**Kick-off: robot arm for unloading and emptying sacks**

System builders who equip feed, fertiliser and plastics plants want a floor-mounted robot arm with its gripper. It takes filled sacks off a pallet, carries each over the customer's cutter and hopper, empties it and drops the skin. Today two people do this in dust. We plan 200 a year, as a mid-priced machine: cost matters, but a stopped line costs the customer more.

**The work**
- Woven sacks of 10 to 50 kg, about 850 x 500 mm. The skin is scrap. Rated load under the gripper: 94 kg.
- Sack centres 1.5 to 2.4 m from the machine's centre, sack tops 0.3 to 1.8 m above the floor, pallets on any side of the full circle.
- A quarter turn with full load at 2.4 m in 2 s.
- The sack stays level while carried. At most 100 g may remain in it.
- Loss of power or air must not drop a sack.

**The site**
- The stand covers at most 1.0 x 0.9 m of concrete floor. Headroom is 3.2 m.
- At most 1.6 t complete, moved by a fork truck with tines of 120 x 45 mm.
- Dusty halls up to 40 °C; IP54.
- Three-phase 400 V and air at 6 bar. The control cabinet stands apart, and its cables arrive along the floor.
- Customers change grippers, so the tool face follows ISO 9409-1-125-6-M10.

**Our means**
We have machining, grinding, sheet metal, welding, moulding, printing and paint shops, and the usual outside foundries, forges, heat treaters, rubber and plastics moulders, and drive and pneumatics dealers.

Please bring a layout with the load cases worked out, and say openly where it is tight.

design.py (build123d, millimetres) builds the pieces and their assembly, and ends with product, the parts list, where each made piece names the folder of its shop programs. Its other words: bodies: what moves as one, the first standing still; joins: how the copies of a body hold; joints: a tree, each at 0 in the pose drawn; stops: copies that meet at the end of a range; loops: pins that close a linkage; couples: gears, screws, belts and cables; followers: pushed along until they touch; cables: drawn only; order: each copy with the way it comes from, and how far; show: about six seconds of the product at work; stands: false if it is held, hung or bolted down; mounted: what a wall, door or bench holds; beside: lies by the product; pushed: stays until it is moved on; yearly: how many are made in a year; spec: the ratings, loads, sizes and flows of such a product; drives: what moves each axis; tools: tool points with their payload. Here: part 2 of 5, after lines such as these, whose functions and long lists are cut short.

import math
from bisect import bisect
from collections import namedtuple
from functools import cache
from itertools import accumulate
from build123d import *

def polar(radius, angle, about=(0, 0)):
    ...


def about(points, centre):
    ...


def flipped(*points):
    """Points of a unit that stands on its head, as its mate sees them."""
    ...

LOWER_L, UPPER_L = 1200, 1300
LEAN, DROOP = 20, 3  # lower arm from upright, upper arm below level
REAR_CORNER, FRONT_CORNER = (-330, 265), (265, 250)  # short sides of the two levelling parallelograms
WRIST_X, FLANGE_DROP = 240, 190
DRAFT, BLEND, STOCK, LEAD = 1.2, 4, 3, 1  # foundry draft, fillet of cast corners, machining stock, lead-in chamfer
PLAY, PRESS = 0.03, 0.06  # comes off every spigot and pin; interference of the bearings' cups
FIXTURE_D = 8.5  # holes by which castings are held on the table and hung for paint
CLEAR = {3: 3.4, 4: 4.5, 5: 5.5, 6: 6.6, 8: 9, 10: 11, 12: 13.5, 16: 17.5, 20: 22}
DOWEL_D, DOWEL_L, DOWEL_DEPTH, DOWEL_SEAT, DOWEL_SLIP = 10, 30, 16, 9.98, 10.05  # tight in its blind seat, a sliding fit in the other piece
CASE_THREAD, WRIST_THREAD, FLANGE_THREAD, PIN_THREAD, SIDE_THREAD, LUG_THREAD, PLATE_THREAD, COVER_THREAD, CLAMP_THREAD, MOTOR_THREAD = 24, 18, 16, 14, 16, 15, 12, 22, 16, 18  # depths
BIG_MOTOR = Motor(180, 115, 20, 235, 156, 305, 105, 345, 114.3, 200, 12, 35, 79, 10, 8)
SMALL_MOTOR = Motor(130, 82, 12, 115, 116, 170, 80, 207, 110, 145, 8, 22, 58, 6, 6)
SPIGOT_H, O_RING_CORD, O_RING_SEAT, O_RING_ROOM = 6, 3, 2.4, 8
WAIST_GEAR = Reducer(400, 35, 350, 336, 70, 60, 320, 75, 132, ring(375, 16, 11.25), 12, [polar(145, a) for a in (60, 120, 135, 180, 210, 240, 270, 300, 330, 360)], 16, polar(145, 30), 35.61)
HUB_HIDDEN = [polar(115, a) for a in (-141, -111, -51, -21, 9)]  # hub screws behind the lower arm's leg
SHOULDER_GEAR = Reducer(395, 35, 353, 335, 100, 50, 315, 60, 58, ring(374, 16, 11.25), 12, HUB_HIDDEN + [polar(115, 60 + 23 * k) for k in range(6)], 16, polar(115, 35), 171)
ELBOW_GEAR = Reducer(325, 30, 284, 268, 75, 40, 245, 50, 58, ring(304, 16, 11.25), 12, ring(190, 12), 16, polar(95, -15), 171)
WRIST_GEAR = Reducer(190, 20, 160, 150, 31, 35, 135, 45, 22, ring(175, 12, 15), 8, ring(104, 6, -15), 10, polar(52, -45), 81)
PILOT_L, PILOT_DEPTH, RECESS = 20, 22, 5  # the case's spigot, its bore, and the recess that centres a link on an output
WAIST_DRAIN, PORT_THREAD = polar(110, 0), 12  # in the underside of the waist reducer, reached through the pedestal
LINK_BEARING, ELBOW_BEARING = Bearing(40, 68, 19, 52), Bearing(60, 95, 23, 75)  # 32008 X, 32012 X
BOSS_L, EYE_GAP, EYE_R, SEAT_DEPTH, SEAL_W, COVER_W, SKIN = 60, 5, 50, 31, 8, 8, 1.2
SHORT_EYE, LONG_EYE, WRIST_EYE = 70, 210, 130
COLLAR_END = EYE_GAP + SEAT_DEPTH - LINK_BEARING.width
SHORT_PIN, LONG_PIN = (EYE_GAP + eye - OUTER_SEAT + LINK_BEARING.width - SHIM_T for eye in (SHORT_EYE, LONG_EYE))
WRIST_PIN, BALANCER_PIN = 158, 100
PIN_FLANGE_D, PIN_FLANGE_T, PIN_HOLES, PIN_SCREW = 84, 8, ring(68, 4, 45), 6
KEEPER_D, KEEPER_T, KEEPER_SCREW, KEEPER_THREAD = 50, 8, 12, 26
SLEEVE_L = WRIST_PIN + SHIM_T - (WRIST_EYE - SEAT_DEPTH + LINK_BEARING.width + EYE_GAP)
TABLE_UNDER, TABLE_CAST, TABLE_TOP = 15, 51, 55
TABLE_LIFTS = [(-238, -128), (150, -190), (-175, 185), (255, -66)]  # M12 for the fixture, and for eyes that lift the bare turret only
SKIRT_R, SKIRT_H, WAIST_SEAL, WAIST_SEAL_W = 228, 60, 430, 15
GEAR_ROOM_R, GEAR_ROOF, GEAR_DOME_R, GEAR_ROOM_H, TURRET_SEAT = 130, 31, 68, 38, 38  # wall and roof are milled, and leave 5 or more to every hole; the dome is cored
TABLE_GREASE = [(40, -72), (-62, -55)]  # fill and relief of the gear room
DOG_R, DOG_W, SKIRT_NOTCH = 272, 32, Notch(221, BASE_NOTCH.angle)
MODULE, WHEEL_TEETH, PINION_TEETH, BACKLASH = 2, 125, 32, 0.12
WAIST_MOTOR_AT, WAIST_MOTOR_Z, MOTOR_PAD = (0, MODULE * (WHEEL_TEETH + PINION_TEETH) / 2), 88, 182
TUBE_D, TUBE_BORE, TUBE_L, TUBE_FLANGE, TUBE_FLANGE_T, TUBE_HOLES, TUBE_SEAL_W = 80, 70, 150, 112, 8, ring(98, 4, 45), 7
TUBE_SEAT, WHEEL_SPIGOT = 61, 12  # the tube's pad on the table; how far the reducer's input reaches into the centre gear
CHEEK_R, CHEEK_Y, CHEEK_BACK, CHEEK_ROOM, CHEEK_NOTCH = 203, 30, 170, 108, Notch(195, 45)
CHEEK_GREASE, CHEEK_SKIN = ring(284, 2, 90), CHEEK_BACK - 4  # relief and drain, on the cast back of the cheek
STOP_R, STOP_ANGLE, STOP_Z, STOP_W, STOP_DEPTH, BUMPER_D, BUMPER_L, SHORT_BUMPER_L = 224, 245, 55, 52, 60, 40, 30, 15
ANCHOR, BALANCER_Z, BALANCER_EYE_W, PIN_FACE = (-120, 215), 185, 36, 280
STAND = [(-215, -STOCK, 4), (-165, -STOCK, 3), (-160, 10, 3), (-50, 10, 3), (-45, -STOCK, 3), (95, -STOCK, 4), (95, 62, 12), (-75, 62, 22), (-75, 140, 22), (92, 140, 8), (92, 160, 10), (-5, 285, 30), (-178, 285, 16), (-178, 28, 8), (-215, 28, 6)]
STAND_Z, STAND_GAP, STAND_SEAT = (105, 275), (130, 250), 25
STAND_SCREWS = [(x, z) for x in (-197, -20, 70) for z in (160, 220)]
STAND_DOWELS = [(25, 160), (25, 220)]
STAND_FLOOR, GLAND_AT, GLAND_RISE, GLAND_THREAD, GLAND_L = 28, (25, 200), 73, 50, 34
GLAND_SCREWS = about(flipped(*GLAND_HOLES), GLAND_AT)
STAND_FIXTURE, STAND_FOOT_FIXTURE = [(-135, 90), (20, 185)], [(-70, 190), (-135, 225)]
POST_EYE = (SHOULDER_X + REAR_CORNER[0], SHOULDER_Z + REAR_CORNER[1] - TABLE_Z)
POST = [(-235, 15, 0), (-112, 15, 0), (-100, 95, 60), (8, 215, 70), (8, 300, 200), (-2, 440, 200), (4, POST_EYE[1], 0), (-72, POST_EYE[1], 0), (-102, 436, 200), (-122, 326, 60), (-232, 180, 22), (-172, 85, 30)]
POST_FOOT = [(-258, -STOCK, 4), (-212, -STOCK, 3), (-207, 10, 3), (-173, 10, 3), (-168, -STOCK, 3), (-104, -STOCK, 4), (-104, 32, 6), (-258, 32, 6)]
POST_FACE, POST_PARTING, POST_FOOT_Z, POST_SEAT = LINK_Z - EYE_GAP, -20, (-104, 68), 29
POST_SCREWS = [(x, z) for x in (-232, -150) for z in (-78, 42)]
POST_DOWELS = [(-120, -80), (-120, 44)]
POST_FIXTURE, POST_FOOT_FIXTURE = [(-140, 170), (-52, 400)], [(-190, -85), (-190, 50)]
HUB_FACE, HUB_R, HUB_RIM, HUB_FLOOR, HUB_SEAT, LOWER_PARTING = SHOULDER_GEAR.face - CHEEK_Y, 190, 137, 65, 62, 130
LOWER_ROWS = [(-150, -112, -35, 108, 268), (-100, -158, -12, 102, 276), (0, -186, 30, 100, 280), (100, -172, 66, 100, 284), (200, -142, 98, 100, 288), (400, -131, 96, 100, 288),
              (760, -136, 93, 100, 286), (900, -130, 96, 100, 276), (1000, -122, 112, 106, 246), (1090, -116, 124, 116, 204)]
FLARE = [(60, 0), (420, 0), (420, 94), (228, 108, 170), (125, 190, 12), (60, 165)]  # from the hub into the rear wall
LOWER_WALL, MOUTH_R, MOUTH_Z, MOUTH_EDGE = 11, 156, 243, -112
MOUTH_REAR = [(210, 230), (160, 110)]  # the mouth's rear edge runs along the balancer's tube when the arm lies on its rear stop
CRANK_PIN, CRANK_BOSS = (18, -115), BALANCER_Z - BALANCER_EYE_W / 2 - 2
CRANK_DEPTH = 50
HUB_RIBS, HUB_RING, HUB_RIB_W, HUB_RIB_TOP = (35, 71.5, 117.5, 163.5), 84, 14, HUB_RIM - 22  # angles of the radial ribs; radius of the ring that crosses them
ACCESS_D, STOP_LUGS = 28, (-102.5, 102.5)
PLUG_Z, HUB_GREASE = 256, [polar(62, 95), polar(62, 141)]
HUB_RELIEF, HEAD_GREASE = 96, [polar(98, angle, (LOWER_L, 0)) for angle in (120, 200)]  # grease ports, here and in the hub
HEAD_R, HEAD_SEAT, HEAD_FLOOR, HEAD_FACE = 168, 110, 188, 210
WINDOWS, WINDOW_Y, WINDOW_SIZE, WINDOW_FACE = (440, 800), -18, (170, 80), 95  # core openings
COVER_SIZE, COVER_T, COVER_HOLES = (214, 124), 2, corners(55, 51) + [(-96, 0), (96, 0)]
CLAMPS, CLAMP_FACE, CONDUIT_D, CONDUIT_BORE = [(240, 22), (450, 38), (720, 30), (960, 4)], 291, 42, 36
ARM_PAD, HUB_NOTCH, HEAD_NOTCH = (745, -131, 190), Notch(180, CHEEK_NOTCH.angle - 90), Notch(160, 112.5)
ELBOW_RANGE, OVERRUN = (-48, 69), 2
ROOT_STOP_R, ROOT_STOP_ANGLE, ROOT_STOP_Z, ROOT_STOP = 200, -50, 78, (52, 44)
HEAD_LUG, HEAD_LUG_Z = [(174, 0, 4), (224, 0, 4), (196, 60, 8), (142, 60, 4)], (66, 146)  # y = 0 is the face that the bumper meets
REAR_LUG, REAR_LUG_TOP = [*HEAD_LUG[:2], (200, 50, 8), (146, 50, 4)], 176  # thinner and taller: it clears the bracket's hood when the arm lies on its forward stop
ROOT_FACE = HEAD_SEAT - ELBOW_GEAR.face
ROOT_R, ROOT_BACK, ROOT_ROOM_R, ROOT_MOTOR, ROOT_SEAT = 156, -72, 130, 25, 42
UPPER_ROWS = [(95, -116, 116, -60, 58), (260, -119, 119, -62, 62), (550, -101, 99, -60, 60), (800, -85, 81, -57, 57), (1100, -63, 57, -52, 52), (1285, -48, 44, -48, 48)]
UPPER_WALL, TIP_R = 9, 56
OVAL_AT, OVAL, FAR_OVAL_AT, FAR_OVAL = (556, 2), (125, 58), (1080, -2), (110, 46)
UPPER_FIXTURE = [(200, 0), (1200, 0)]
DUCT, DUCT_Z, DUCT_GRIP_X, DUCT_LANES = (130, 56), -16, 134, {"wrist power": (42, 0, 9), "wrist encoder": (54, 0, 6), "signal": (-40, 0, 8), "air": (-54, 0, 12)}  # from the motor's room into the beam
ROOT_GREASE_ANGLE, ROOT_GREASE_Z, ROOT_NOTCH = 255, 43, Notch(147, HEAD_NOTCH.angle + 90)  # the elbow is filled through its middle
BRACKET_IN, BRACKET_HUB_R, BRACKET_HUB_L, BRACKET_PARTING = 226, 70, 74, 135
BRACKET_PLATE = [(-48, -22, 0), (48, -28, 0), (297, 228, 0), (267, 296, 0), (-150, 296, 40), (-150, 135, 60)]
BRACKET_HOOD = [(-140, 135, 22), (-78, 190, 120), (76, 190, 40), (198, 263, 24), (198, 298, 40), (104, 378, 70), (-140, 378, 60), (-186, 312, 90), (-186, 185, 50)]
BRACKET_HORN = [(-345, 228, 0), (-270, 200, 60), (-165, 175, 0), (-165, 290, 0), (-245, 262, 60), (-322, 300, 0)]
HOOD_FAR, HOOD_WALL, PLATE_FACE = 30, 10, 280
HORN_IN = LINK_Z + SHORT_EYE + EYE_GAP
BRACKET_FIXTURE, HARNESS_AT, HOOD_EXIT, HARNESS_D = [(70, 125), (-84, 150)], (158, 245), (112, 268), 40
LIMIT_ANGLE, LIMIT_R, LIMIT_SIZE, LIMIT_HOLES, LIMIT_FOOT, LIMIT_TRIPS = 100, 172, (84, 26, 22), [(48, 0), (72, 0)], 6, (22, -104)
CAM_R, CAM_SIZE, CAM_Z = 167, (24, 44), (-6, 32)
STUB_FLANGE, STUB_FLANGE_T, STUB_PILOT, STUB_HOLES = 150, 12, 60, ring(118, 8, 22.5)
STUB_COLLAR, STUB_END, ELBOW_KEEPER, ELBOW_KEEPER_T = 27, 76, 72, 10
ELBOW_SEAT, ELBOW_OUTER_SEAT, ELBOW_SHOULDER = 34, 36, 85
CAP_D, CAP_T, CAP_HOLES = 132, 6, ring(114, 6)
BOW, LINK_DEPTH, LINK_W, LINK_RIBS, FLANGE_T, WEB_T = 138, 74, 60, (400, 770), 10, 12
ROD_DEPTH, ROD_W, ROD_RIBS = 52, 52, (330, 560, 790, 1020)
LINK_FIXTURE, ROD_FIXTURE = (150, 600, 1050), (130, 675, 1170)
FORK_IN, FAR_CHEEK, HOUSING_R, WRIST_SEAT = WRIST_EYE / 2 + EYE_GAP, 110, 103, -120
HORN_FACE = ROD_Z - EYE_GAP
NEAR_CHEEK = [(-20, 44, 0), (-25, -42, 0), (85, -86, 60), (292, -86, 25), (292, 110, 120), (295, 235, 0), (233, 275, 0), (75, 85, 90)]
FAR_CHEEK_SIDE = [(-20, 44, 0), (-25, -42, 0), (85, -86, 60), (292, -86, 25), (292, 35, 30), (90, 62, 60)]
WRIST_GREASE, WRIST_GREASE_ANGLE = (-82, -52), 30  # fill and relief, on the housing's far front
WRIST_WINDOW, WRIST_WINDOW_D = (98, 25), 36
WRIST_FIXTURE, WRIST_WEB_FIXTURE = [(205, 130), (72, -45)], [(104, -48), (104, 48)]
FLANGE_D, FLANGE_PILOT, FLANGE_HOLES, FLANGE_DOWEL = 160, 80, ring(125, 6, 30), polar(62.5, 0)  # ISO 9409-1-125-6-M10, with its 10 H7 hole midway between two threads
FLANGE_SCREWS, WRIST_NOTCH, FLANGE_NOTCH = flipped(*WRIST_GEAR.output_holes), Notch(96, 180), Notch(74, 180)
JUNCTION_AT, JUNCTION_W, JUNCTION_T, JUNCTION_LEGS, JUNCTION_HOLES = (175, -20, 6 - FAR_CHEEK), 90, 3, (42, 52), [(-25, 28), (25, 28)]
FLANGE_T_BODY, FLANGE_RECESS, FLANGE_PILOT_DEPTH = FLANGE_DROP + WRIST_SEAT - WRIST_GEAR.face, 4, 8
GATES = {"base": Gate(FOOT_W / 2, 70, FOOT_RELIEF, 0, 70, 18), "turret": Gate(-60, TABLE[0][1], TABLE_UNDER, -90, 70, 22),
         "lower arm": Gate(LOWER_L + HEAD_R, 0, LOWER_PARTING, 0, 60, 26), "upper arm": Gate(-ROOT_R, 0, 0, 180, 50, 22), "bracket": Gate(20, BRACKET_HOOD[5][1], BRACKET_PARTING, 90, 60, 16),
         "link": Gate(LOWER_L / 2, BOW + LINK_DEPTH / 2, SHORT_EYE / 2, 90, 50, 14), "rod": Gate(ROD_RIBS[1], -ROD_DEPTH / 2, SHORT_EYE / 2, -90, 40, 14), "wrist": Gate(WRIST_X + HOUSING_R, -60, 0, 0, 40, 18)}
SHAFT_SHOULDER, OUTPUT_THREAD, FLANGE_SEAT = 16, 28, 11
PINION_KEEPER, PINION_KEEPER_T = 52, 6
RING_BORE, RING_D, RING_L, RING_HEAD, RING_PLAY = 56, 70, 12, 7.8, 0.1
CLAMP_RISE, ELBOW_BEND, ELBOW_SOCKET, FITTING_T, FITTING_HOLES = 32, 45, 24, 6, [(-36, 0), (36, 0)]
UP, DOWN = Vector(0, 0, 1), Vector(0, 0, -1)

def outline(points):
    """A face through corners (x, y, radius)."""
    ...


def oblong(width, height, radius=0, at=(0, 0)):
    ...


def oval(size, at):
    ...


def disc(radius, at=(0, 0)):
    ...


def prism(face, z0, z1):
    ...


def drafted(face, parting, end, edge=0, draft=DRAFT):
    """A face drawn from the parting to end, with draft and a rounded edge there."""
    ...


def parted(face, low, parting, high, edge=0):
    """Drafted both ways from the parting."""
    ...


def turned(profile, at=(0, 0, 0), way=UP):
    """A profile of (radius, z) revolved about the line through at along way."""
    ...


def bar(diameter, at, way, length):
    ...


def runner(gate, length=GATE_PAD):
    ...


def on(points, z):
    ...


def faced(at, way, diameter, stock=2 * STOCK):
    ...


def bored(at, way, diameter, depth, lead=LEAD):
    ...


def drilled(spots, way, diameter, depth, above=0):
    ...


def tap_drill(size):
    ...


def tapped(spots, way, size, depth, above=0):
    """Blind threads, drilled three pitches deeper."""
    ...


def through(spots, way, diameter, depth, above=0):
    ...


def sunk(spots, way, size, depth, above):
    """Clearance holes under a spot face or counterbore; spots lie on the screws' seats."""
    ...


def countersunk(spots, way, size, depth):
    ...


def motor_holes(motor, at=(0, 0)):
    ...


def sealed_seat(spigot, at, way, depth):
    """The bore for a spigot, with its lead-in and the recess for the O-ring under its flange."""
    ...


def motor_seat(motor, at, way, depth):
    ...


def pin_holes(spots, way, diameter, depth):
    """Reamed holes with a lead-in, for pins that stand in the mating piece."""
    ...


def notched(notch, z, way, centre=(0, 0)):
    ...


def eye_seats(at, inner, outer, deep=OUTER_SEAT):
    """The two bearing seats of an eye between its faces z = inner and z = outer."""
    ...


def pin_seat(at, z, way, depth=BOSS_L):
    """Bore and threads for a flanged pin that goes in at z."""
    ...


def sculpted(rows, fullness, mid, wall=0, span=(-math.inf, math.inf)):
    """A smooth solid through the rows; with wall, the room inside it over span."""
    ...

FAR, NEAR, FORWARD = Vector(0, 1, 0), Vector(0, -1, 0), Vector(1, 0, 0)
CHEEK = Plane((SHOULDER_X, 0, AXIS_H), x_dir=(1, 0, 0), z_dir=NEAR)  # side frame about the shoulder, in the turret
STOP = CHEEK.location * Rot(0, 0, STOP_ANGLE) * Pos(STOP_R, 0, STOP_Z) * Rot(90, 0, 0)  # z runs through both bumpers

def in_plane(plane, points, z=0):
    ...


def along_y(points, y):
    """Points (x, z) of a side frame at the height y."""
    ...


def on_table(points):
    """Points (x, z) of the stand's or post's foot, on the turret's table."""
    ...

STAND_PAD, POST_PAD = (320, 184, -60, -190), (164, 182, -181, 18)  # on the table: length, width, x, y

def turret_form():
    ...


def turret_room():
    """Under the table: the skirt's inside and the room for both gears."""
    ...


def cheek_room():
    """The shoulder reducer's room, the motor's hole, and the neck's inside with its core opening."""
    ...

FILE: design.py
def make_turret():
    seat, back = CHEEK.from_local_coords((0, 0, -CHEEK_Y)), CHEEK.from_local_coords((0, 0, -CHEEK_BACK))
    with BuildPart() as turret:
        add([turret_form(), runner(GATES["turret"])])
        add([turret_room(), cheek_room()], mode=Mode.SUBTRACT)
        # underside: seal seat, the recess for the waist reducer's output, and the gears' room
        add([faced((0, 0, -SKIRT_H), UP, 2 * SKIRT_R + 8), bored((0, 0, -SKIRT_H), UP, WAIST_SEAL, WAIST_SEAL_W + 2)], mode=Mode.SUBTRACT)
        add([faced((0, 0, -RECESS), UP, WAIST_GEAR.output_d + 36), bored((0, 0, -RECESS), UP, WAIST_GEAR.output_d, RECESS), bar(2 * GEAR_ROOM_R, (0, 0, 0), UP, GEAR_ROOF)], mode=Mode.SUBTRACT)
        add([*pin_holes(on([WAIST_GEAR.dowel], 0), UP, DOWEL_D, DOWEL_DEPTH), notched(SKIRT_NOTCH, -SKIRT_H, UP)], mode=Mode.SUBTRACT)
        # table
        add([prism(oblong(w + 2, h + 2, 0, (x, y)), TABLE_TOP, TABLE_TOP + STOCK) for w, h, x, y in (STAND_PAD, POST_PAD)], mode=Mode.SUBTRACT)
        add([faced((0, 0, TUBE_SEAT), DOWN, TUBE_FLANGE + 6), *sealed_seat(TUBE_D, (0, 0, TUBE_SEAT), DOWN, TUBE_SEAT - GEAR_ROOM_H)], mode=Mode.SUBTRACT)
        add(prism(oblong(MOTOR_PAD + 2, MOTOR_PAD + 2, 0, WAIST_MOTOR_AT), WAIST_MOTOR_Z, WAIST_MOTOR_Z + STOCK), mode=Mode.SUBTRACT)
        add(motor_seat(BIG_MOTOR, (*WAIST_MOTOR_AT, WAIST_MOTOR_Z), DOWN, SPIGOT_H + 3), mode=Mode.SUBTRACT)
        add(sunk(on(WAIST_GEAR.output_holes, TURRET_SEAT), DOWN, 16, TURRET_SEAT, WAIST_MOTOR_Z - TURRET_SEAT), mode=Mode.SUBTRACT)
        add(tapped(on(motor_holes(BIG_MOTOR, WAIST_MOTOR_AT), WAIST_MOTOR_Z), DOWN, 12, MOTOR_THREAD) + tapped(on(TUBE_HOLES, TUBE_SEAT), DOWN, 5, PLATE_THREAD), mode=Mode.SUBTRACT)
        add(tapped(on_table(STAND_SCREWS), DOWN, 12, CASE_THREAD) + tapped(on_table(POST_SCREWS), DOWN, 16, CASE_THREAD), mode=Mode.SUBTRACT)
        add(drilled(on_table(STAND_DOWELS + POST_DOWELS), DOWN, DOWEL_SEAT, DOWEL_DEPTH) + through(on(TABLE_LIFTS, TABLE_CAST), DOWN, 12, TABLE_CAST - TABLE_UNDER), mode=Mode.SUBTRACT)
        add(through(on(TABLE_GREASE, TABLE_CAST), DOWN, 10, TABLE_CAST - GEAR_ROOF), mode=Mode.SUBTRACT)
        # cheek
        add([faced(seat, FAR, 2 * CHEEK_R + 2), bored(seat, FAR, SHOULDER_GEAR.spigot, PILOT_DEPTH)], mode=Mode.SUBTRACT)
        add(tapped(in_plane(CHEEK, SHOULDER_GEAR.case_holes, -CHEEK_Y), FAR, 12, CASE_THREAD), mode=Mode.SUBTRACT)
        add([faced(back, NEAR, 2 * BIG_MOTOR.corner + 20), *motor_seat(BIG_MOTOR, back, NEAR, CHEEK_BACK - CHEEK_Y - CHEEK_ROOM)], mode=Mode.SUBTRACT)
        add(tapped(in_plane(CHEEK, motor_holes(BIG_MOTOR), -CHEEK_BACK), NEAR, 12, MOTOR_THREAD) + through(in_plane(CHEEK, CHEEK_GREASE, -CHEEK_SKIN), NEAR, 10, 40), mode=Mode.SUBTRACT)
        add([STOP * bar(10, (0, 0, -STOP_W / 2), UP, STOP_W), CHEEK * notched(CHEEK_NOTCH, -CHEEK_Y, DOWN)], mode=Mode.SUBTRACT)
    return turret.part


@cache
def stand_form():
    with BuildPart() as form:
        add(parted(outline(STAND), STAND_Z[0], sum(STAND_Z) / 2, STAND_Z[1], 1.5))
        add(drafted(disc(EYE_R - 2, ANCHOR), STAND_Z[1] - 2, PIN_FACE + STOCK, draft=5))
        fillet(form.edges(Select.NEW), BLEND)
    return form.part


@cache
def stand_room():
    """The gap between both walls, open upward and forward."""
    with BuildPart() as room:
        add(prism(outline([(-161, STAND_FLOOR, 8), (160, STAND_FLOOR), (160, 340), (-161, 340)]), *STAND_GAP))
        add(prism(outline([(5, STAND_FLOOR), (160, STAND_FLOOR), (160, 340), (-65, 340), (-65, 100), (5, 62)]), STAND_Z[0] - 30, STAND_GAP[0]))
        add(drafted(disc(36, ANCHOR), STAND_GAP[0], CRANK_BOSS, draft=12), mode=Mode.SUBTRACT)
    return room.part


def make_balancer_stand():
    with BuildPart() as stand:
        add(stand_form())
        add(stand_room(), mode=Mode.SUBTRACT)
        add(prism(oblong(340, 10, 0, (-60, -5)), *STAND_Z), mode=Mode.SUBTRACT)
        add([faced((*ANCHOR, PIN_FACE), DOWN, 2 * EYE_R), *pin_seat(ANCHOR, PIN_FACE, DOWN, PIN_FACE - STAND_GAP[1])], mode=Mode.SUBTRACT)
        add(bored((*ANCHOR, CRANK_BOSS), DOWN, LINK_BEARING.bore, CRANK_BOSS - STAND_Z[0], 0), mode=Mode.SUBTRACT)
        add(sunk(along_y(STAND_SCREWS, STAND_SEAT), NEAR, 12, STAND_SEAT, 6), mode=Mode.SUBTRACT)
        add(pin_holes(along_y(STAND_DOWELS, 0), FAR, DOWEL_SLIP, 30) + through(along_y(STAND_FOOT_FIXTURE, 0), FAR, FIXTURE_D, 40), mode=Mode.SUBTRACT)
        add(through(on(STAND_FIXTURE, STAND_Z[0]), UP, FIXTURE_D, STAND_Z[1] - STAND_Z[0]) + tapped(along_y(GLAND_SCREWS, STAND_FLOOR), NEAR, 6, PLATE_THREAD), mode=Mode.SUBTRACT)
    return stand.part


@cache
def post_form():
    low, high = POST_FACE - BOSS_L, POST_FACE
    slot = outline([(-88, 305, 14), (-22, 305, 14), (-32, 445, 12), (-68, 445, 12)])
    pocket = outline([(-148, 75, 8), (-122, 75, 8), (-120, 110, 30), (-18, 228, 20), (-18, 282, 12), (-122, 282, 20), (-198, 180, 14)])
    with BuildPart() as form:
        add(parted(outline(POST), low + 6, POST_PARTING, high - 6, 5))
        add(parted(disc(EYE_R, POST_EYE), low - STOCK, POST_PARTING, high + STOCK))
        fillet(form.edges(Select.NEW), BLEND)
        add(parted(outline(POST_FOOT), POST_FOOT_Z[0], POST_PARTING, POST_FOOT_Z[1]))
        fillet(form.edges(Select.NEW), BLEND)
        add([drafted(face, z, POST_PARTING + way * 8, 4, draft=4) for face in (slot, pocket) for z, way in ((high - 6, 1), (low + 6, -1))], mode=Mode.SUBTRACT)
    return form.part


def make_link_post():
    with BuildPart() as post:
        add(post_form())
        add(prism(oblong(180, 10, 0, (-180, -5)), *POST_FOOT_Z), mode=Mode.SUBTRACT)
        add([faced((*POST_EYE, POST_FACE), DOWN, 2 * EYE_R + 8), faced((*POST_EYE, POST_FACE - BOSS_L), UP, 2 * EYE_R + 8), *pin_seat(POST_EYE, POST_FACE - BOSS_L, UP)], mode=Mode.SUBTRACT)
        add(sunk(along_y(POST_SCREWS, POST_SEAT), NEAR, 16, POST_SEAT, 6), mode=Mode.SUBTRACT)
        add(pin_holes(along_y(POST_DOWELS, 0), FAR, DOWEL_SLIP, 35) + through(along_y(POST_FOOT_FIXTURE, 0), FAR, FIXTURE_D, 35), mode=Mode.SUBTRACT)
        add(through(on(POST_FIXTURE, POST_FACE), DOWN, FIXTURE_D, BOSS_L), mode=Mode.SUBTRACT)
    return post.part


ELBOW_AT = (LOWER_L, 0)


def head_lug(elbow, way, shape, top):
    """The lug that meets a bumper of the upper arm at this angle of the elbow."""
    post = [(x, way * (y + ROOT_STOP[1] / 2 + BUMPER_L), r) for x, y, r in shape]
    foot = [(x - 44 * (k in (0, 3)), y, r) for k, (x, y, r) in enumerate(post)]
    lug = parted(outline(foot), HEAD_SEAT + 2, LOWER_PARTING, top) + drafted(outline(post), LOWER_PARTING, HEAD_LUG_Z[0])
    return Pos(*ELBOW_AT) * Rot(0, 0, ROOT_STOP_ANGLE + LEAN - 90 - DROOP - elbow) * lug


@cache
def lower_arm_form():
    hub_back = HUB_FACE - RECESS - STOCK
    with BuildPart() as form:
        add(sculpted(LOWER_ROWS, 5, LOWER_PARTING))
        add(drafted(disc(HUB_R), LOWER_PARTING, hub_back, 4) + drafted(disc(HUB_R), LOWER_PARTING, HUB_RIM, 5))
        add([drafted(disc(HUB_RELIEF), hub_back, HUB_FACE + STOCK, draft=20), drafted(disc(25, CRANK_PIN), hub_back, CRANK_BOSS - CRANK_DEPTH - 14, 10, draft=3)], mode=Mode.SUBTRACT)
        add(drafted(outline(FLARE), LOWER_PARTING, 106, draft=4) + drafted(outline(FLARE), LOWER_PARTING, 215, draft=7))
        add(drafted(disc(HEAD_R, ELBOW_AT), LOWER_PARTING, HEAD_SEAT - STOCK) + drafted(disc(HEAD_R, ELBOW_AT), LOWER_PARTING, HEAD_FACE + 10, 18))
        fillet(form.edges(Select.NEW), BLEND)
        add([head_lug(ELBOW_RANGE[0] - OVERRUN, 1, HEAD_LUG, HEAD_LUG_Z[1]), head_lug(ELBOW_RANGE[1] + OVERRUN, -1, REAR_LUG, REAR_LUG_TOP)])
        add(drafted(disc(122, ELBOW_AT), HEAD_FACE + 10, HEAD_FACE + STOCK, draft=30), mode=Mode.SUBTRACT)
        add([Rot(0, 0, angle) * parted(oblong(68, 44, 10, (HUB_R + 20, 0)), HUB_FACE + 5, LOWER_PARTING, LOWER_PARTING + 3) for angle in STOP_LUGS])
        fillet(form.edges(Select.NEW), BLEND)
        add(drafted(disc(EYE_R - 2, CRANK_PIN), MOUTH_Z + 4, PIN_FACE + STOCK, draft=2))
        fillet(form.edges(Select.NEW), BLEND)
        add([drafted(disc(22, at), 238, CLAMP_FACE + STOCK, draft=5) for at in CLAMPS])
        fillet(form.edges(Select.NEW), BLEND)
        add([drafted(oblong(COVER_SIZE[0] + 10, COVER_SIZE[1] + 10, COVER_SIZE[1] / 2 + 4, (x, WINDOW_Y)), WINDOW_FACE + 12, WINDOW_FACE - STOCK, draft=12) for x in WINDOWS])
        fillet(form.edges(Select.NEW), BLEND)
        add(parted(oblong(60, 24, 6, ARM_PAD[:2]), LOWER_PARTING - 6, LOWER_PARTING, ARM_PAD[2]))
        fillet(form.edges(Select.NEW), BLEND)
    return form.part


def window_prints():
    return [drafted(oval(WINDOW_SIZE, (x, WINDOW_Y)), LOWER_PARTING, WINDOW_FACE - 45, draft=2) for x in WINDOWS]


@cache
def lower_arm_room():
    """The box section's inside, the mouth for the balancer, the ribbed pocket of the hub, and both windows."""
    mouth = disc(MOUTH_R) + outline([(0, 0), polar(300, MOUTH_EDGE), (-260, 230), *MOUTH_REAR, (160, 60)])
    with BuildPart() as room:
        add([sculpted(LOWER_ROWS, 5, LOWER_PARTING, LOWER_WALL, (160, 1040)), prism(oblong(80, 186, 12, (1045, 1)), 134, 188) - bar(2 * HEAD_R - 8, (*ELBOW_AT, 0), UP, HEAD_FACE)])
        add([bar(26, (*at, CLAMP_FACE), DOWN, CLAMP_THREAD + 12) for at in CLAMPS], mode=Mode.SUBTRACT)
        add(prism(oblong(110, 130, 0, (175, -22)), HUB_RIM + 6, MOUTH_Z - 6))
        add(prism(mouth.face(), HUB_RIM + 0.5, MOUTH_Z))
        add(drafted(disc(MOUTH_R - 0.5), HUB_RIM + 1, HUB_FLOOR, 10, draft=3))
        add([Rot(0, 0, angle) * drafted(oblong(150, HUB_RIB_W, 0, (95, 0)), HUB_FLOOR - 1, HUB_RIB_TOP, 3, draft=2) for angle in HUB_RIBS], mode=Mode.SUBTRACT)
        add(drafted(disc(HUB_RING + HUB_RIB_W / 2) - disc(HUB_RING - HUB_RIB_W / 2), HUB_FLOOR - 1, HUB_RIB_TOP - 6, 3, draft=2), mode=Mode.SUBTRACT)
        add([drafted(disc(34), HUB_FLOOR - 1, HUB_RIM - 28, 6, draft=5), drafted(disc(38, CRANK_PIN), HUB_FLOOR - 1, CRANK_BOSS, draft=4)], mode=Mode.SUBTRACT)
        add(window_prints())
    return room.part


@cache
def head_room():
    return drafted(disc(ELBOW_GEAR.spigot / 2 - STOCK, ELBOW_AT), HEAD_SEAT - STOCK, HEAD_FLOOR, 2)


def make_lower_arm():
    with BuildPart() as arm:
        add([lower_arm_form(), runner(GATES["lower arm"])])
        add([lower_arm_room(), head_room()], mode=Mode.SUBTRACT)
        # far side
        add([faced((0, 0, HUB_FACE - RECESS), UP, 2 * HUB_R + 4), bored((0, 0, HUB_FACE - RECESS), UP, SHOULDER_GEAR.output_d, RECESS)], mode=Mode.SUBTRACT)
        add([faced((*ELBOW_AT, HEAD_SEAT), UP, 2 * HEAD_R + 4), bored((*ELBOW_AT, HEAD_SEAT), UP, ELBOW_GEAR.spigot, PILOT_DEPTH)], mode=Mode.SUBTRACT)
        add(tapped(on(about(ELBOW_GEAR.case_holes, ELBOW_AT), HEAD_SEAT), UP, 12, CASE_THREAD), mode=Mode.SUBTRACT)
        add([prism(oblong(COVER_SIZE[0] + 12, COVER_SIZE[1] + 12, 0, (x, WINDOW_Y)), WINDOW_FACE - STOCK, WINDOW_FACE) for x in WINDOWS], mode=Mode.SUBTRACT)
        add(tapped([at for x in WINDOWS for at in on(about(COVER_HOLES, (x, WINDOW_Y)), WINDOW_FACE)], UP, 6, COVER_THREAD), mode=Mode.SUBTRACT)
        add([*pin_holes(on([SHOULDER_GEAR.dowel], HUB_FACE), UP, DOWEL_D, DOWEL_DEPTH), notched(HUB_NOTCH, HUB_FACE - RECESS, UP), notched(HEAD_NOTCH, HEAD_SEAT, UP, ELBOW_AT)], mode=Mode.SUBTRACT)
        # near side
        add(sunk(on(SHOULDER_GEAR.output_holes, HUB_SEAT), DOWN, 16, HUB_SEAT - HUB_FACE, 60) + through(on(HUB_HIDDEN, MOUTH_Z - 5), UP, ACCESS_D, 60), mode=Mode.SUBTRACT)
        add(through(on(HUB_GREASE, HUB_FACE), UP, 10, HUB_FLOOR - HUB_FACE) + through(on(HEAD_GREASE, HEAD_FLOOR), UP, 10, HEAD_FACE + STOCK - HEAD_FLOOR), mode=Mode.SUBTRACT)
        add([faced((*CRANK_PIN, PIN_FACE), DOWN, 2 * EYE_R - 4), *pin_seat(CRANK_PIN, PIN_FACE, DOWN, PIN_FACE - MOUTH_Z)], mode=Mode.SUBTRACT)
        add(bored((*CRANK_PIN, CRANK_BOSS), DOWN, LINK_BEARING.bore, CRANK_DEPTH, 0), mode=Mode.SUBTRACT)
        add([faced((*at, CLAMP_FACE), DOWN, 48) for at in CLAMPS] + tapped(on(CLAMPS, CLAMP_FACE), DOWN, 8, CLAMP_THREAD), mode=Mode.SUBTRACT)
        add([faced((*ELBOW_AT, HEAD_FACE), DOWN, STUB_FLANGE + 6), bored((*ELBOW_AT, HEAD_FACE), DOWN, STUB_PILOT, HEAD_FACE - HEAD_FLOOR)], mode=Mode.SUBTRACT)
        add(through(on(about(STUB_HOLES, ELBOW_AT), HEAD_FACE), DOWN, 10, HEAD_FACE - HEAD_FLOOR), mode=Mode.SUBTRACT)
    return arm.part


TIP_AT = (UPPER_L, 0)
ROOT_POST = Rot(0, 0, ROOT_STOP_ANGLE) * Pos(ROOT_STOP_R, 0, ROOT_STOP_Z) * Rot(90, 0, 0)  # z runs through both bumpers
ROOT_PORT = Rot(0, 0, ROOT_GREASE_ANGLE) * Pos(ROOT_R - 0.7, 0, ROOT_GREASE_Z) * Rot(0, 90, 0)  # on the root's rim, z outward


@cache
def upper_arm_form():
    with BuildPart() as form:
        add(sculpted(UPPER_ROWS, 6, 0))
        add(drafted(disc(ROOT_R), 0, ROOT_FACE + RECESS + STOCK, 2) + drafted(disc(ROOT_R), 0, ROOT_BACK, 10))
        add(Rot(0, 0, ROOT_STOP_ANGLE) * parted(oblong(ROOT_STOP[0] + 36, ROOT_STOP[1] + 8, 4, (ROOT_STOP_R - 18, 0)), -24, 0, ROOT_STOP_Z - BUMPER_D / 2 - 4))
        add(Rot(0, 0, ROOT_STOP_ANGLE) * drafted(oblong(ROOT_STOP[0], ROOT_STOP[1] + 8, 4, (ROOT_STOP_R, 0)), 0, ROOT_STOP_Z + BUMPER_D / 2))
        cam, half = oblong(*CAM_SIZE, 4, (CAM_R - CAM_SIZE[0] / 2, 0)), math.degrees(CAM_SIZE[1] / 2 / CAM_R)
        add([Rot(0, 0, LIMIT_ANGLE - trip - math.copysign(half, trip)) * parted(cam, CAM_Z[0], 0, CAM_Z[1], 2) for trip in LIMIT_TRIPS])
        fillet(form.edges(Select.NEW), BLEND - 1)
        add(parted(disc(TIP_R, TIP_AT), -WRIST_EYE / 2 - STOCK, 0, WRIST_EYE / 2 + STOCK))
    return form.part


def upper_arm_prints():
    """The motor's room in the root and the windows, drawn out past the walls."""
    root = turned([(0, ROOT_BACK - 50), (ROOT_ROOM_R - 1, ROOT_BACK - 50), (ROOT_ROOM_R + 2, ROOT_BACK), (ROOT_ROOM_R, ROOT_MOTOR - STOCK - 5), (ROOT_ROOM_R - 5, ROOT_MOTOR - STOCK),
                   (BIG_MOTOR.spigot / 2 - STOCK, ROOT_MOTOR - STOCK), (BIG_MOTOR.spigot / 2 - STOCK - 3, ROOT_FACE + 50), (0, ROOT_FACE + 50)])
    return [root, parted(oval(OVAL, OVAL_AT), -100, 0, 100), drafted(oval(FAR_OVAL, FAR_OVAL_AT), 0, -95)]


@cache
def upper_arm_room():
    with BuildPart() as room:
        add(sculpted(UPPER_ROWS, 6, 0, UPPER_WALL, (150, 1230)))
        add([*upper_arm_prints(), prism(oblong(90, DUCT[0], 10, (150, 0)), DUCT_Z - DUCT[1] / 2, DUCT_Z + DUCT[1] / 2)])
    return room.part

def make_upper_arm():
    with BuildPart() as arm:
        add([upper_arm_form(), runner(GATES["upper arm"])])
        add(upper_arm_room(), mode=Mode.SUBTRACT)
        add([faced((0, 0, ROOT_FACE + RECESS), DOWN, 2 * ROOT_R + 4), bored((0, 0, ROOT_FACE + RECESS), DOWN, ELBOW_GEAR.output_d, RECESS)], mode=Mode.SUBTRACT)
        add([faced((0, 0, ROOT_MOTOR), UP, 2 * BIG_MOTOR.corner + 6), *motor_seat(BIG_MOTOR, (0, 0, ROOT_MOTOR), UP, ROOT_FACE - ROOT_MOTOR)], mode=Mode.SUBTRACT)
        add(sunk(on(ELBOW_GEAR.output_holes, ROOT_SEAT), UP, 16, ROOT_FACE - ROOT_SEAT, ROOT_SEAT - ROOT_MOTOR), mode=Mode.SUBTRACT)
        add(tapped(on(motor_holes(BIG_MOTOR), ROOT_MOTOR), UP, 12, MOTOR_THREAD), mode=Mode.SUBTRACT)
        add([*pin_holes(on(flipped(ELBOW_GEAR.dowel), ROOT_FACE), DOWN, DOWEL_D, DOWEL_DEPTH), notched(ROOT_NOTCH, ROOT_FACE + RECESS, DOWN)], mode=Mode.SUBTRACT)
        add([ROOT_POST * prism(oblong(ROOT_STOP[0], BUMPER_D + 4), way * ROOT_STOP[1] / 2, way * ROOT_STOP[1]) for way in (1, -1)], mode=Mode.SUBTRACT)
        add(ROOT_POST * bar(10, (0, 0, -ROOT_STOP[1] / 2), UP, ROOT_STOP[1]), mode=Mode.SUBTRACT)
        add([ROOT_PORT * bar(d, (0, 0, 1), DOWN, depth + 1) for d, depth in ((10, PORT_THREAD), (tap_drill(10), ROOT_R))], mode=Mode.SUBTRACT)
        add(eye_seats(TIP_AT, WRIST_EYE / 2, -WRIST_EYE / 2, SEAT_DEPTH), mode=Mode.SUBTRACT)
        add(through(on(UPPER_FIXTURE, -65), UP, FIXTURE_D, 130), mode=Mode.SUBTRACT)
    return arm.part


LIMIT_SEAT = Rot(0, 0, LIMIT_ANGLE) * Pos(LIMIT_R, 0, HOOD_FAR) * Rot(180, 0, 0)  # the safety switch on the hood's far face: x runs back from its sensing face


@cache
def bracket_form():
    back = BRACKET_IN + STOCK
    pockets = [outline([(-122, 268, 18), (-122, 150, 30), (-72, 88, 10), (-50, 100, 10), (-50, 268, 12)]), outline([(-18, 268, 12), (-18, 92, 10), (72, 62, 14), (150, 146, 20), (102, 205, 30), (102, 268, 12)])]
    with BuildPart() as form:
        add(drafted(outline(BRACKET_PLATE), back, PLATE_FACE, 12))
        add([drafted(face, PLATE_FACE, back + 20, 6, draft=8) for face in pockets], mode=Mode.SUBTRACT)
        add(drafted(disc(BRACKET_HUB_R), BRACKET_IN - STOCK, BRACKET_IN + BRACKET_HUB_L + STOCK))
        fillet(form.edges(Select.NEW), BLEND)
        add(drafted(disc(EYE_R + 2, FRONT_CORNER), BRACKET_IN - STOCK, BRACKET_IN + BOSS_L + STOCK))
        fillet(form.edges(Select.NEW), BLEND)
        add(drafted(outline(BRACKET_HOOD), BRACKET_PARTING, HOOD_FAR, 16) + drafted(outline(BRACKET_HOOD), BRACKET_PARTING, back + 14, 16))
        add(parted(oblong(22, 60, 8, (-75, 354)), HOOD_FAR + 20, BRACKET_PARTING, back - 4, 6))
        fillet(form.edges(Select.NEW), BLEND)
        add(parted(outline(BRACKET_HORN), HORN_IN + 5, BRACKET_PARTING, HORN_IN + BOSS_L - 5, 5))
        fillet(form.edges(Select.NEW), BLEND)
        add(parted(disc(EYE_R, REAR_CORNER), HORN_IN - STOCK, BRACKET_PARTING, HORN_IN + BOSS_L + STOCK))
        fillet(form.edges(Select.NEW), BLEND)
    return form.part


@cache
def hood_room():
    """The hood's inside, which is open toward the elbow."""
    inside = outline([(-110, 100), (184, 100), (184, 291, 26), (99, 364, 56), (-133, 364, 46), (-172, 308, 76), (-172, 200, 20), (-110, 200, 8)])
    return parted(inside, HOOD_FAR + HOOD_WALL, BRACKET_PARTING, BRACKET_IN + STOCK, 6) - bar(2 * BRACKET_HUB_R + 20, (0, 0, 0), UP, 300)


def make_elbow_bracket():
    out = BRACKET_IN + BRACKET_HUB_L
    with BuildPart() as bracket:
        add([bracket_form(), runner(GATES["bracket"])])
        add(hood_room(), mode=Mode.SUBTRACT)
        add([faced((0, 0, BRACKET_IN), UP, 2 * BRACKET_HUB_R + 4), faced((0, 0, out), DOWN, 2 * BRACKET_HUB_R + 4)], mode=Mode.SUBTRACT)
        add([bored((0, 0, BRACKET_IN), UP, ELBOW_BEARING.d - PRESS, ELBOW_SEAT), bored((0, 0, out), DOWN, ELBOW_BEARING.d - PRESS, ELBOW_OUTER_SEAT), bored((0, 0, out), DOWN, ELBOW_SHOULDER, BRACKET_HUB_L, 0)], mode=Mode.SUBTRACT)
        add(tapped(on(CAP_HOLES, out), DOWN, 6, PIN_THREAD) + tapped(on(about(FITTING_HOLES, HARNESS_AT), PLATE_FACE), DOWN, 5, LUG_THREAD), mode=Mode.SUBTRACT)
        for at, inner in ((FRONT_CORNER, BRACKET_IN), (REAR_CORNER, HORN_IN)):
            add([faced((*at, inner), UP, 2 * EYE_R + 8), faced((*at, inner + BOSS_L), DOWN, 2 * EYE_R + 8), *pin_seat(at, inner + BOSS_L, DOWN)], mode=Mode.SUBTRACT)
        add([LIMIT_SEAT * hole for hole in through(on(LIMIT_HOLES, 0), DOWN, 5, HOOD_WALL)] + through(on([HOOD_EXIT], HOOD_FAR), UP, HARNESS_D, HOOD_WALL), mode=Mode.SUBTRACT)
        add(through(on([HARNESS_AT], PLATE_FACE), DOWN, HARNESS_D, BOSS_L) + through(on(BRACKET_FIXTURE, PLATE_FACE), DOWN, FIXTURE_D, BOSS_L), mode=Mode.SUBTRACT)
    return bracket.part


BOW_R = (LOWER_L ** 2 / 4 + BOW ** 2) / (2 * BOW)
BOW_CENTRE = (LOWER_L / 2, BOW - BOW_R)


def on_bow(x, out=0):
    """The point of the link's middle line at x, moved outward by out."""
    return polar(BOW_R + out, math.degrees(math.acos((x - BOW_CENTRE[0]) / BOW_R)), BOW_CENTRE)


def bow_band(x0, x1, depth, radius=0):
    middle, h = (x0 + x1) / 2, depth / 2
    arcs = [Edge.make_three_point_arc(*(on_bow(x, out) for x in (x0, middle, x1))) for out in (h, -h)]
    face = Face(Wire([*arcs, *(Edge.make_line(on_bow(x, h), on_bow(x, -h)) for x in (x0, x1))]))
    face = face.fillet_2d(radius, face.vertices()) if radius else face
    return face if face.normal_at().Z > 0 else -face


def bays(start, ribs, end, rib=22):
    stops = [start - rib / 2, *ribs, end + rib / 2]
    return [(a + rib / 2, b - rib / 2) for a, b in zip(stops, stops[1:])]


@cache
def link_form():
    mid = SHORT_EYE / 2
    with BuildPart() as form:
        add(parted(bow_band(0, LOWER_L, LINK_DEPTH, 10), mid - LINK_W / 2, mid, mid + LINK_W / 2, 3))
        add([drafted(bow_band(a, b, LINK_DEPTH - 2 * FLANGE_T, 12), mid + way * LINK_W / 2, mid + way * WEB_T / 2, 4, draft=3) for a, b in bays(90, LINK_RIBS, LOWER_L - 90) for way in (1, -1)], mode=Mode.SUBTRACT)
        add(parted(disc(EYE_R), -STOCK, mid, SHORT_EYE + STOCK))
        fillet(form.edges(Select.NEW), BLEND)
        add(parted(disc(EYE_R + 1, ELBOW_AT), SHORT_EYE - LONG_EYE - STOCK, mid, SHORT_EYE + STOCK))
        fillet(form.edges(Select.NEW), BLEND)
    return form.part


def make_bowed_link():
    with BuildPart() as link:
        add([link_form(), runner(GATES["link"])])
        add(eye_seats((0, 0), 0, SHORT_EYE) + eye_seats(ELBOW_AT, SHORT_EYE, SHORT_EYE - LONG_EYE), mode=Mode.SUBTRACT)
        add(through(on([on_bow(x) for x in LINK_FIXTURE], 0), UP, FIXTURE_D, SHORT_EYE), mode=Mode.SUBTRACT)
    return link.part


@cache
def rod_form():
    mid = SHORT_EYE / 2
    with BuildPart() as form:
        add(parted(oblong(UPPER_L, ROD_DEPTH, 0, (UPPER_L / 2, 0)), mid - ROD_W / 2, mid, mid + ROD_W / 2, 3))
        add([drafted(oblong(b - a, ROD_DEPTH - 2 * FLANGE_T + 2, 10, ((a + b) / 2, 0)), mid + way * ROD_W / 2, mid + way * WEB_T / 2, 4, draft=3) for a, b in bays(85, ROD_RIBS, UPPER_L - 85, 16) for way in (1, -1)], mode=Mode.SUBTRACT)
        add([parted(disc(EYE_R, at), -STOCK, mid, SHORT_EYE + STOCK) for at in ((0, 0), TIP_AT)])
        fillet(form.edges(Select.NEW), BLEND)
    return form.part


def make_upper_rod():
    with BuildPart() as upper_rod:
        add([rod_form(), runner(GATES["rod"])])
        add(eye_seats((0, 0), SHORT_EYE, 0) + eye_seats(TIP_AT, 0, SHORT_EYE), mode=Mode.SUBTRACT)
        add(through([(x, 0, 0) for x in ROD_FIXTURE], UP, FIXTURE_D, SHORT_EYE), mode=Mode.SUBTRACT)
    return upper_rod.part


SPINDLE = Plane((WRIST_X, 0, 0), x_dir=(1, 0, 0), z_dir=FAR)  # in the wrist: the motor's face, z up
WRIST_PORT = SPINDLE.location * Rot(0, 0, WRIST_GREASE_ANGLE) * Pos(HOUSING_R, 0, 0) * Rot(90, 90, 0)  # on the housing's wall: y up, z outward


@cache
def wrist_form():
    inner = FORK_IN + STOCK
    with BuildPart() as form:
        add(drafted(outline(NEAR_CHEEK), inner, FORK_IN + BOSS_L - 8, 10))
        add(drafted(outline([(120, 70, 10), (264, 70, 14), (264, 190, 10), (216, 190, 20)]), FORK_IN + BOSS_L - 8, inner + 16, 5, draft=8), mode=Mode.SUBTRACT)
        add(drafted(outline(FAR_CHEEK_SIDE), -inner, -FAR_CHEEK + 6, 10))
        add([drafted(disc(TIP_R), FORK_IN - STOCK, FORK_IN + BOSS_L + STOCK), drafted(disc(TIP_R), STOCK - FORK_IN, -FAR_CHEEK, 4)])
        fillet(form.edges(Select.NEW), BLEND)
        add(drafted(disc(EYE_R + 2, FRONT_CORNER), inner - 1, HORN_FACE + STOCK))
        add(SPINDLE * prism(disc(HOUSING_R), WRIST_SEAT - STOCK, STOCK))
        fillet(form.edges(Select.NEW), BLEND)
        add(prism(oblong(96, 18, 6, (134, -72)), -inner - 1, inner + 1))
        add([drafted(disc(WRIST_WINDOW_D / 2, WRIST_WINDOW), z, way * (inner - 1), draft=2) for z, way in ((FORK_IN + BOSS_L, 1), (-FAR_CHEEK, -1))], mode=Mode.SUBTRACT)
    return form.part


@cache
def wrist_room():
    low, high = WRIST_GEAR.spigot / 2 - STOCK, SMALL_MOTOR.spigot / 2 - STOCK
    return SPINDLE * turned([(0, WRIST_SEAT - STOCK), (low, WRIST_SEAT - STOCK), (low, -45), (high, -25), (high, STOCK), (0, STOCK)])


def make_wrist_housing():
    top, seat = SPINDLE.origin, SPINDLE.from_local_coords((0, 0, WRIST_SEAT))
    with BuildPart() as wrist:
        add([wrist_form(), runner(GATES["wrist"])])
        add(wrist_room(), mode=Mode.SUBTRACT)
        add(prism(oblong(2 * HOUSING_R + 10, 10, 0, (WRIST_X, 5)), -FORK_IN, FORK_IN), mode=Mode.SUBTRACT)
        add(motor_seat(SMALL_MOTOR, top, NEAR, 25) + tapped(in_plane(SPINDLE, motor_holes(SMALL_MOTOR)), NEAR, 8, WRIST_THREAD), mode=Mode.SUBTRACT)
        add([faced(seat, FAR, 2 * HOUSING_R + 4), bored(seat, FAR, WRIST_GEAR.spigot, PILOT_DEPTH)], mode=Mode.SUBTRACT)
        add(tapped(in_plane(SPINDLE, WRIST_GEAR.case_holes, WRIST_SEAT), FAR, 8, WRIST_THREAD), mode=Mode.SUBTRACT)
        add([faced((0, 0, FORK_IN + BOSS_L), DOWN, 2 * TIP_R + 4), *pin_seat((0, 0), FORK_IN + BOSS_L, DOWN, FORK_IN + BOSS_L + FAR_CHEEK)], mode=Mode.SUBTRACT)
        add([faced((*FRONT_CORNER, HORN_FACE), DOWN, 2 * EYE_R + 8), faced((*FRONT_CORNER, HORN_FACE - BOSS_L), UP, PIN_FLANGE_D + 2, 20), *pin_seat(FRONT_CORNER, HORN_FACE - BOSS_L, UP)], mode=Mode.SUBTRACT)
        add([SPINDLE * notched(WRIST_NOTCH, WRIST_SEAT, UP), *tapped(on(about(JUNCTION_HOLES, JUNCTION_AT), JUNCTION_AT[2]), UP, 6, PLATE_THREAD)], mode=Mode.SUBTRACT)
        add([WRIST_PORT * bar(10, (0, y, 0), DOWN, 30) for y in WRIST_GREASE], mode=Mode.SUBTRACT)
        add(through(on(WRIST_FIXTURE, FORK_IN + BOSS_L), DOWN, FIXTURE_D, 250) + through(along_y(WRIST_WEB_FIXTURE, -60), NEAR, FIXTURE_D, 30), mode=Mode.SUBTRACT)
    return wrist.part


# ---- Turned pieces, about z
def revolved(profile):
    """A piece's body from its half section (radius, z)."""
    with BuildPart() as body:
        with BuildSketch(Plane.XZ):
            Polygon(*profile, align=None)
        revolve(axis=Axis.Z)
    return body.part


def pin_outside(length):
    """From the journal's end back to the flange."""
    journal, collar, flange = (LINK_BEARING.bore - PLAY) / 2, (LINK_BEARING.collar - PLAY) / 2, PIN_FLANGE_D / 2
    return [(journal - LEAD, length), (journal, length - LEAD), (journal, COLLAR_END), (collar - 0.7, COLLAR_END), (collar, COLLAR_END - 2), (collar, -BOSS_L),
            (flange, -BOSS_L), (flange, -BOSS_L - PIN_FLANGE_T + LEAD), (flange - LEAD, -BOSS_L - PIN_FLANGE_T)]


def flanged_pin(length, keeper=True):
    with BuildPart() as pin:
        add(revolved([(0, length), *pin_outside(length), (0, -BOSS_L - PIN_FLANGE_T)]))
        add(through(on(PIN_HOLES, -BOSS_L), DOWN, CLEAR[PIN_SCREW], PIN_FLANGE_T), mode=Mode.SUBTRACT)
        if keeper:
            add(tapped([(0, 0, length)], DOWN, KEEPER_SCREW, KEEPER_THREAD), mode=Mode.SUBTRACT)
    return pin.part


def make_short_pin():
    return flanged_pin(SHORT_PIN)


def make_long_pin():
    return flanged_pin(LONG_PIN)


def make_wrist_pin():
    return flanged_pin(WRIST_PIN)


GREASE_WAY_Z, GREASE_HOLE = PIN_FACE - BOSS_L - BALANCER_Z - 2, 4


def make_balancer_pin():
    """Drilled to lead grease from a nipple in its flange to the eye's needle bearing."""
    back = (0, 0, -BOSS_L - PIN_FLANGE_T)
    with BuildPart() as pin:
        add(flanged_pin(BALANCER_PIN, keeper=False))
        add([bar(10, back, UP, PORT_THREAD), *drilled([back], UP, tap_drill(10), GREASE_WAY_Z - back[2]), bar(GREASE_HOLE, (0, 0, GREASE_WAY_Z), FAR, LINK_BEARING.bore)], mode=Mode.SUBTRACT)
    return pin.part


def keeper_disc(diameter, thickness, size):
    r = diameter / 2
    with BuildPart() as keeper:
        add(revolved([(0, 0), (r, 0), (r, thickness - 0.5), (r - 0.5, thickness), (0, thickness)]))
        add(countersunk([(0, 0, thickness)], DOWN, size, thickness), mode=Mode.SUBTRACT)
    return keeper.part


def make_keeper():
    return keeper_disc(KEEPER_D, KEEPER_T, KEEPER_SCREW)


def make_elbow_keeper():
    return keeper_disc(ELBOW_KEEPER, ELBOW_KEEPER_T, KEEPER_SCREW)


def make_pinion_keeper():
    return keeper_disc(PINION_KEEPER, PINION_KEEPER_T, BIG_MOTOR.end_screw)


def bush_section(outer, inner, length, lead=0.5):
    r, b = outer / 2, inner / 2
    return [(b, 0), (r - lead, 0), (r, lead), (r, length - lead), (r - lead, length), (b, length)]


def make_wrist_sleeve():
    return revolved(bush_section(LINK_BEARING.collar - PLAY, LINK_BEARING.bore, SLEEVE_L, LEAD))


RING_OUTSIDE = [(RING_D / 2 - LEAD, -RING_L), ((RING_D - RING_PLAY) / 2, LEAD - RING_L), ((RING_D - RING_PLAY) / 2, 0), ((FLANGE_PILOT - RING_PLAY) / 2, 0), ((FLANGE_PILOT - RING_PLAY) / 2, RING_HEAD - LEAD), (FLANGE_PILOT / 2 - LEAD, RING_HEAD)]


def make_centring_ring():
    return revolved([(RING_BORE / 2, -RING_L), *RING_OUTSIDE, (RING_BORE / 2, RING_HEAD)])


def stub_outside():
    """From the journal's end back to the pilot; z = 0 on the lower arm's head."""
    journal, collar, pilot = (ELBOW_BEARING.bore - PLAY) / 2, (ELBOW_BEARING.collar - PLAY) / 2, (STUB_PILOT - PLAY) / 2
    return [(journal - LEAD, STUB_END), (journal, STUB_END - LEAD), (journal, STUB_COLLAR), (collar - 0.7, STUB_COLLAR), (collar, STUB_COLLAR - 2), (collar, STUB_FLANGE_T),
            (STUB_FLANGE / 2 - LEAD, STUB_FLANGE_T), (STUB_FLANGE / 2, STUB_FLANGE_T - LEAD), (STUB_FLANGE / 2, 0), (pilot, 0), (pilot, LEAD - 8), (pilot - LEAD, -8)]


def make_elbow_stub():
    with BuildPart() as stub:
        add(revolved([(0, STUB_END), *stub_outside(), (0, -8)]))
        add(countersunk(on(STUB_HOLES, STUB_FLANGE_T), DOWN, 10, STUB_FLANGE_T), mode=Mode.SUBTRACT)
        add(tapped([(0, 0, STUB_END)], DOWN, KEEPER_SCREW, KEEPER_THREAD), mode=Mode.SUBTRACT)
    return stub.part


CAP_OUTSIDE = [(CAP_D / 2 - 2, CAP_T), (CAP_D / 2, CAP_T - 2), (CAP_D / 2, 0), (ELBOW_BEARING.d / 2 - 0.1, 0), (ELBOW_BEARING.d / 2 - 0.1, -2), (ELBOW_BEARING.d / 2 - 0.6, -2.5)]


def make_elbow_cap():
    with BuildPart() as cap:
        add(revolved([(0, CAP_T), *CAP_OUTSIDE, (0, -2.5)]))
        add(through(on(CAP_HOLES, CAP_T), DOWN, CLEAR[6], CAP_T), mode=Mode.SUBTRACT)
    return cap.part


TUBE_OUTSIDE = [((TUBE_D - PLAY) / 2 - 2, -TUBE_L), ((TUBE_D - PLAY) / 2, 7 - TUBE_L), ((TUBE_D - PLAY) / 2, 0), (TUBE_FLANGE / 2, 0), (TUBE_FLANGE / 2, TUBE_FLANGE_T - LEAD), (TUBE_FLANGE / 2 - LEAD, TUBE_FLANGE_T)]


def make_cable_tube():
    r = TUBE_BORE / 2
    with BuildPart() as tube:
        add(revolved([(r, 2 - TUBE_L), (r + 2, -TUBE_L), *TUBE_OUTSIDE, (r + 2, TUBE_FLANGE_T), (r, TUBE_FLANGE_T - 2)]))
        add(through(on(TUBE_HOLES, TUBE_FLANGE_T), DOWN, CLEAR[5], TUBE_FLANGE_T), mode=Mode.SUBTRACT)
    return tube.part


def make_tool_flange():
    """z = 0 is the tool's face; the reducer's output sits in the recess on top."""
    r, top, pilot, recess = FLANGE_D / 2, FLANGE_T_BODY + FLANGE_RECESS, FLANGE_PILOT / 2, WRIST_GEAR.output_d / 2
    with BuildPart() as flange:
        add(revolved([(0, FLANGE_PILOT_DEPTH), (pilot, FLANGE_PILOT_DEPTH), (pilot, LEAD), (pilot + LEAD, 0), (r - LEAD, 0), (r, LEAD), (r, top - LEAD), (r - LEAD, top),
                      (recess + LEAD, top), (recess, top - LEAD), (recess, FLANGE_T_BODY), (0, FLANGE_T_BODY)]))
        add(sunk(on(FLANGE_SCREWS, FLANGE_SEAT), UP, 10, FLANGE_T_BODY - FLANGE_SEAT, FLANGE_SEAT), mode=Mode.SUBTRACT)
        add(tapped(on(FLANGE_HOLES, 0), UP, 10, FLANGE_THREAD) + through(on(FLANGE_HOLES, 0), UP, tap_drill(10), top) + pin_holes(on([FLANGE_DOWEL], 0), UP, DOWEL_D, DOWEL_DEPTH), mode=Mode.SUBTRACT)
        add([*pin_holes(on(flipped(WRIST_GEAR.dowel), FLANGE_T_BODY), DOWN, DOWEL_D, DOWEL_DEPTH), notched(FLANGE_NOTCH, 0, UP), bar(10, (0, 0, 0), UP, top)], mode=Mode.SUBTRACT)
    return flange.part


def teeth(count):
    """The outline of a spur gear with a tooth on +x; the flanks are arcs through three points of the involute."""
    pitch = MODULE * count / 2
    base, root, tip = pitch * math.cos(math.radians(20)), pitch - 1.25 * MODULE, pitch + MODULE
    roll = lambda r: math.tan(a := math.acos(min(base / r, 1))) - a
    half = lambda r: math.degrees((math.pi * MODULE / 2 - BACKLASH) / (2 * pitch) + roll(pitch) - roll(r))
    edges, step, middle = [], 360 / count, (root + tip) / 2
    for k in range(count):
        flank = lambda way: [polar(r, k * step + way * half(r)) for r in (root, middle, tip)]
        edges += [Edge.make_three_point_arc(*flank(-1)), Edge.make_line(flank(-1)[2], flank(1)[2]), Edge.make_three_point_arc(*flank(1)[::-1]), Edge.make_line(flank(1)[0], polar(root, (k + 1) * step - half(root)))]
    return Face(Wire(edges))
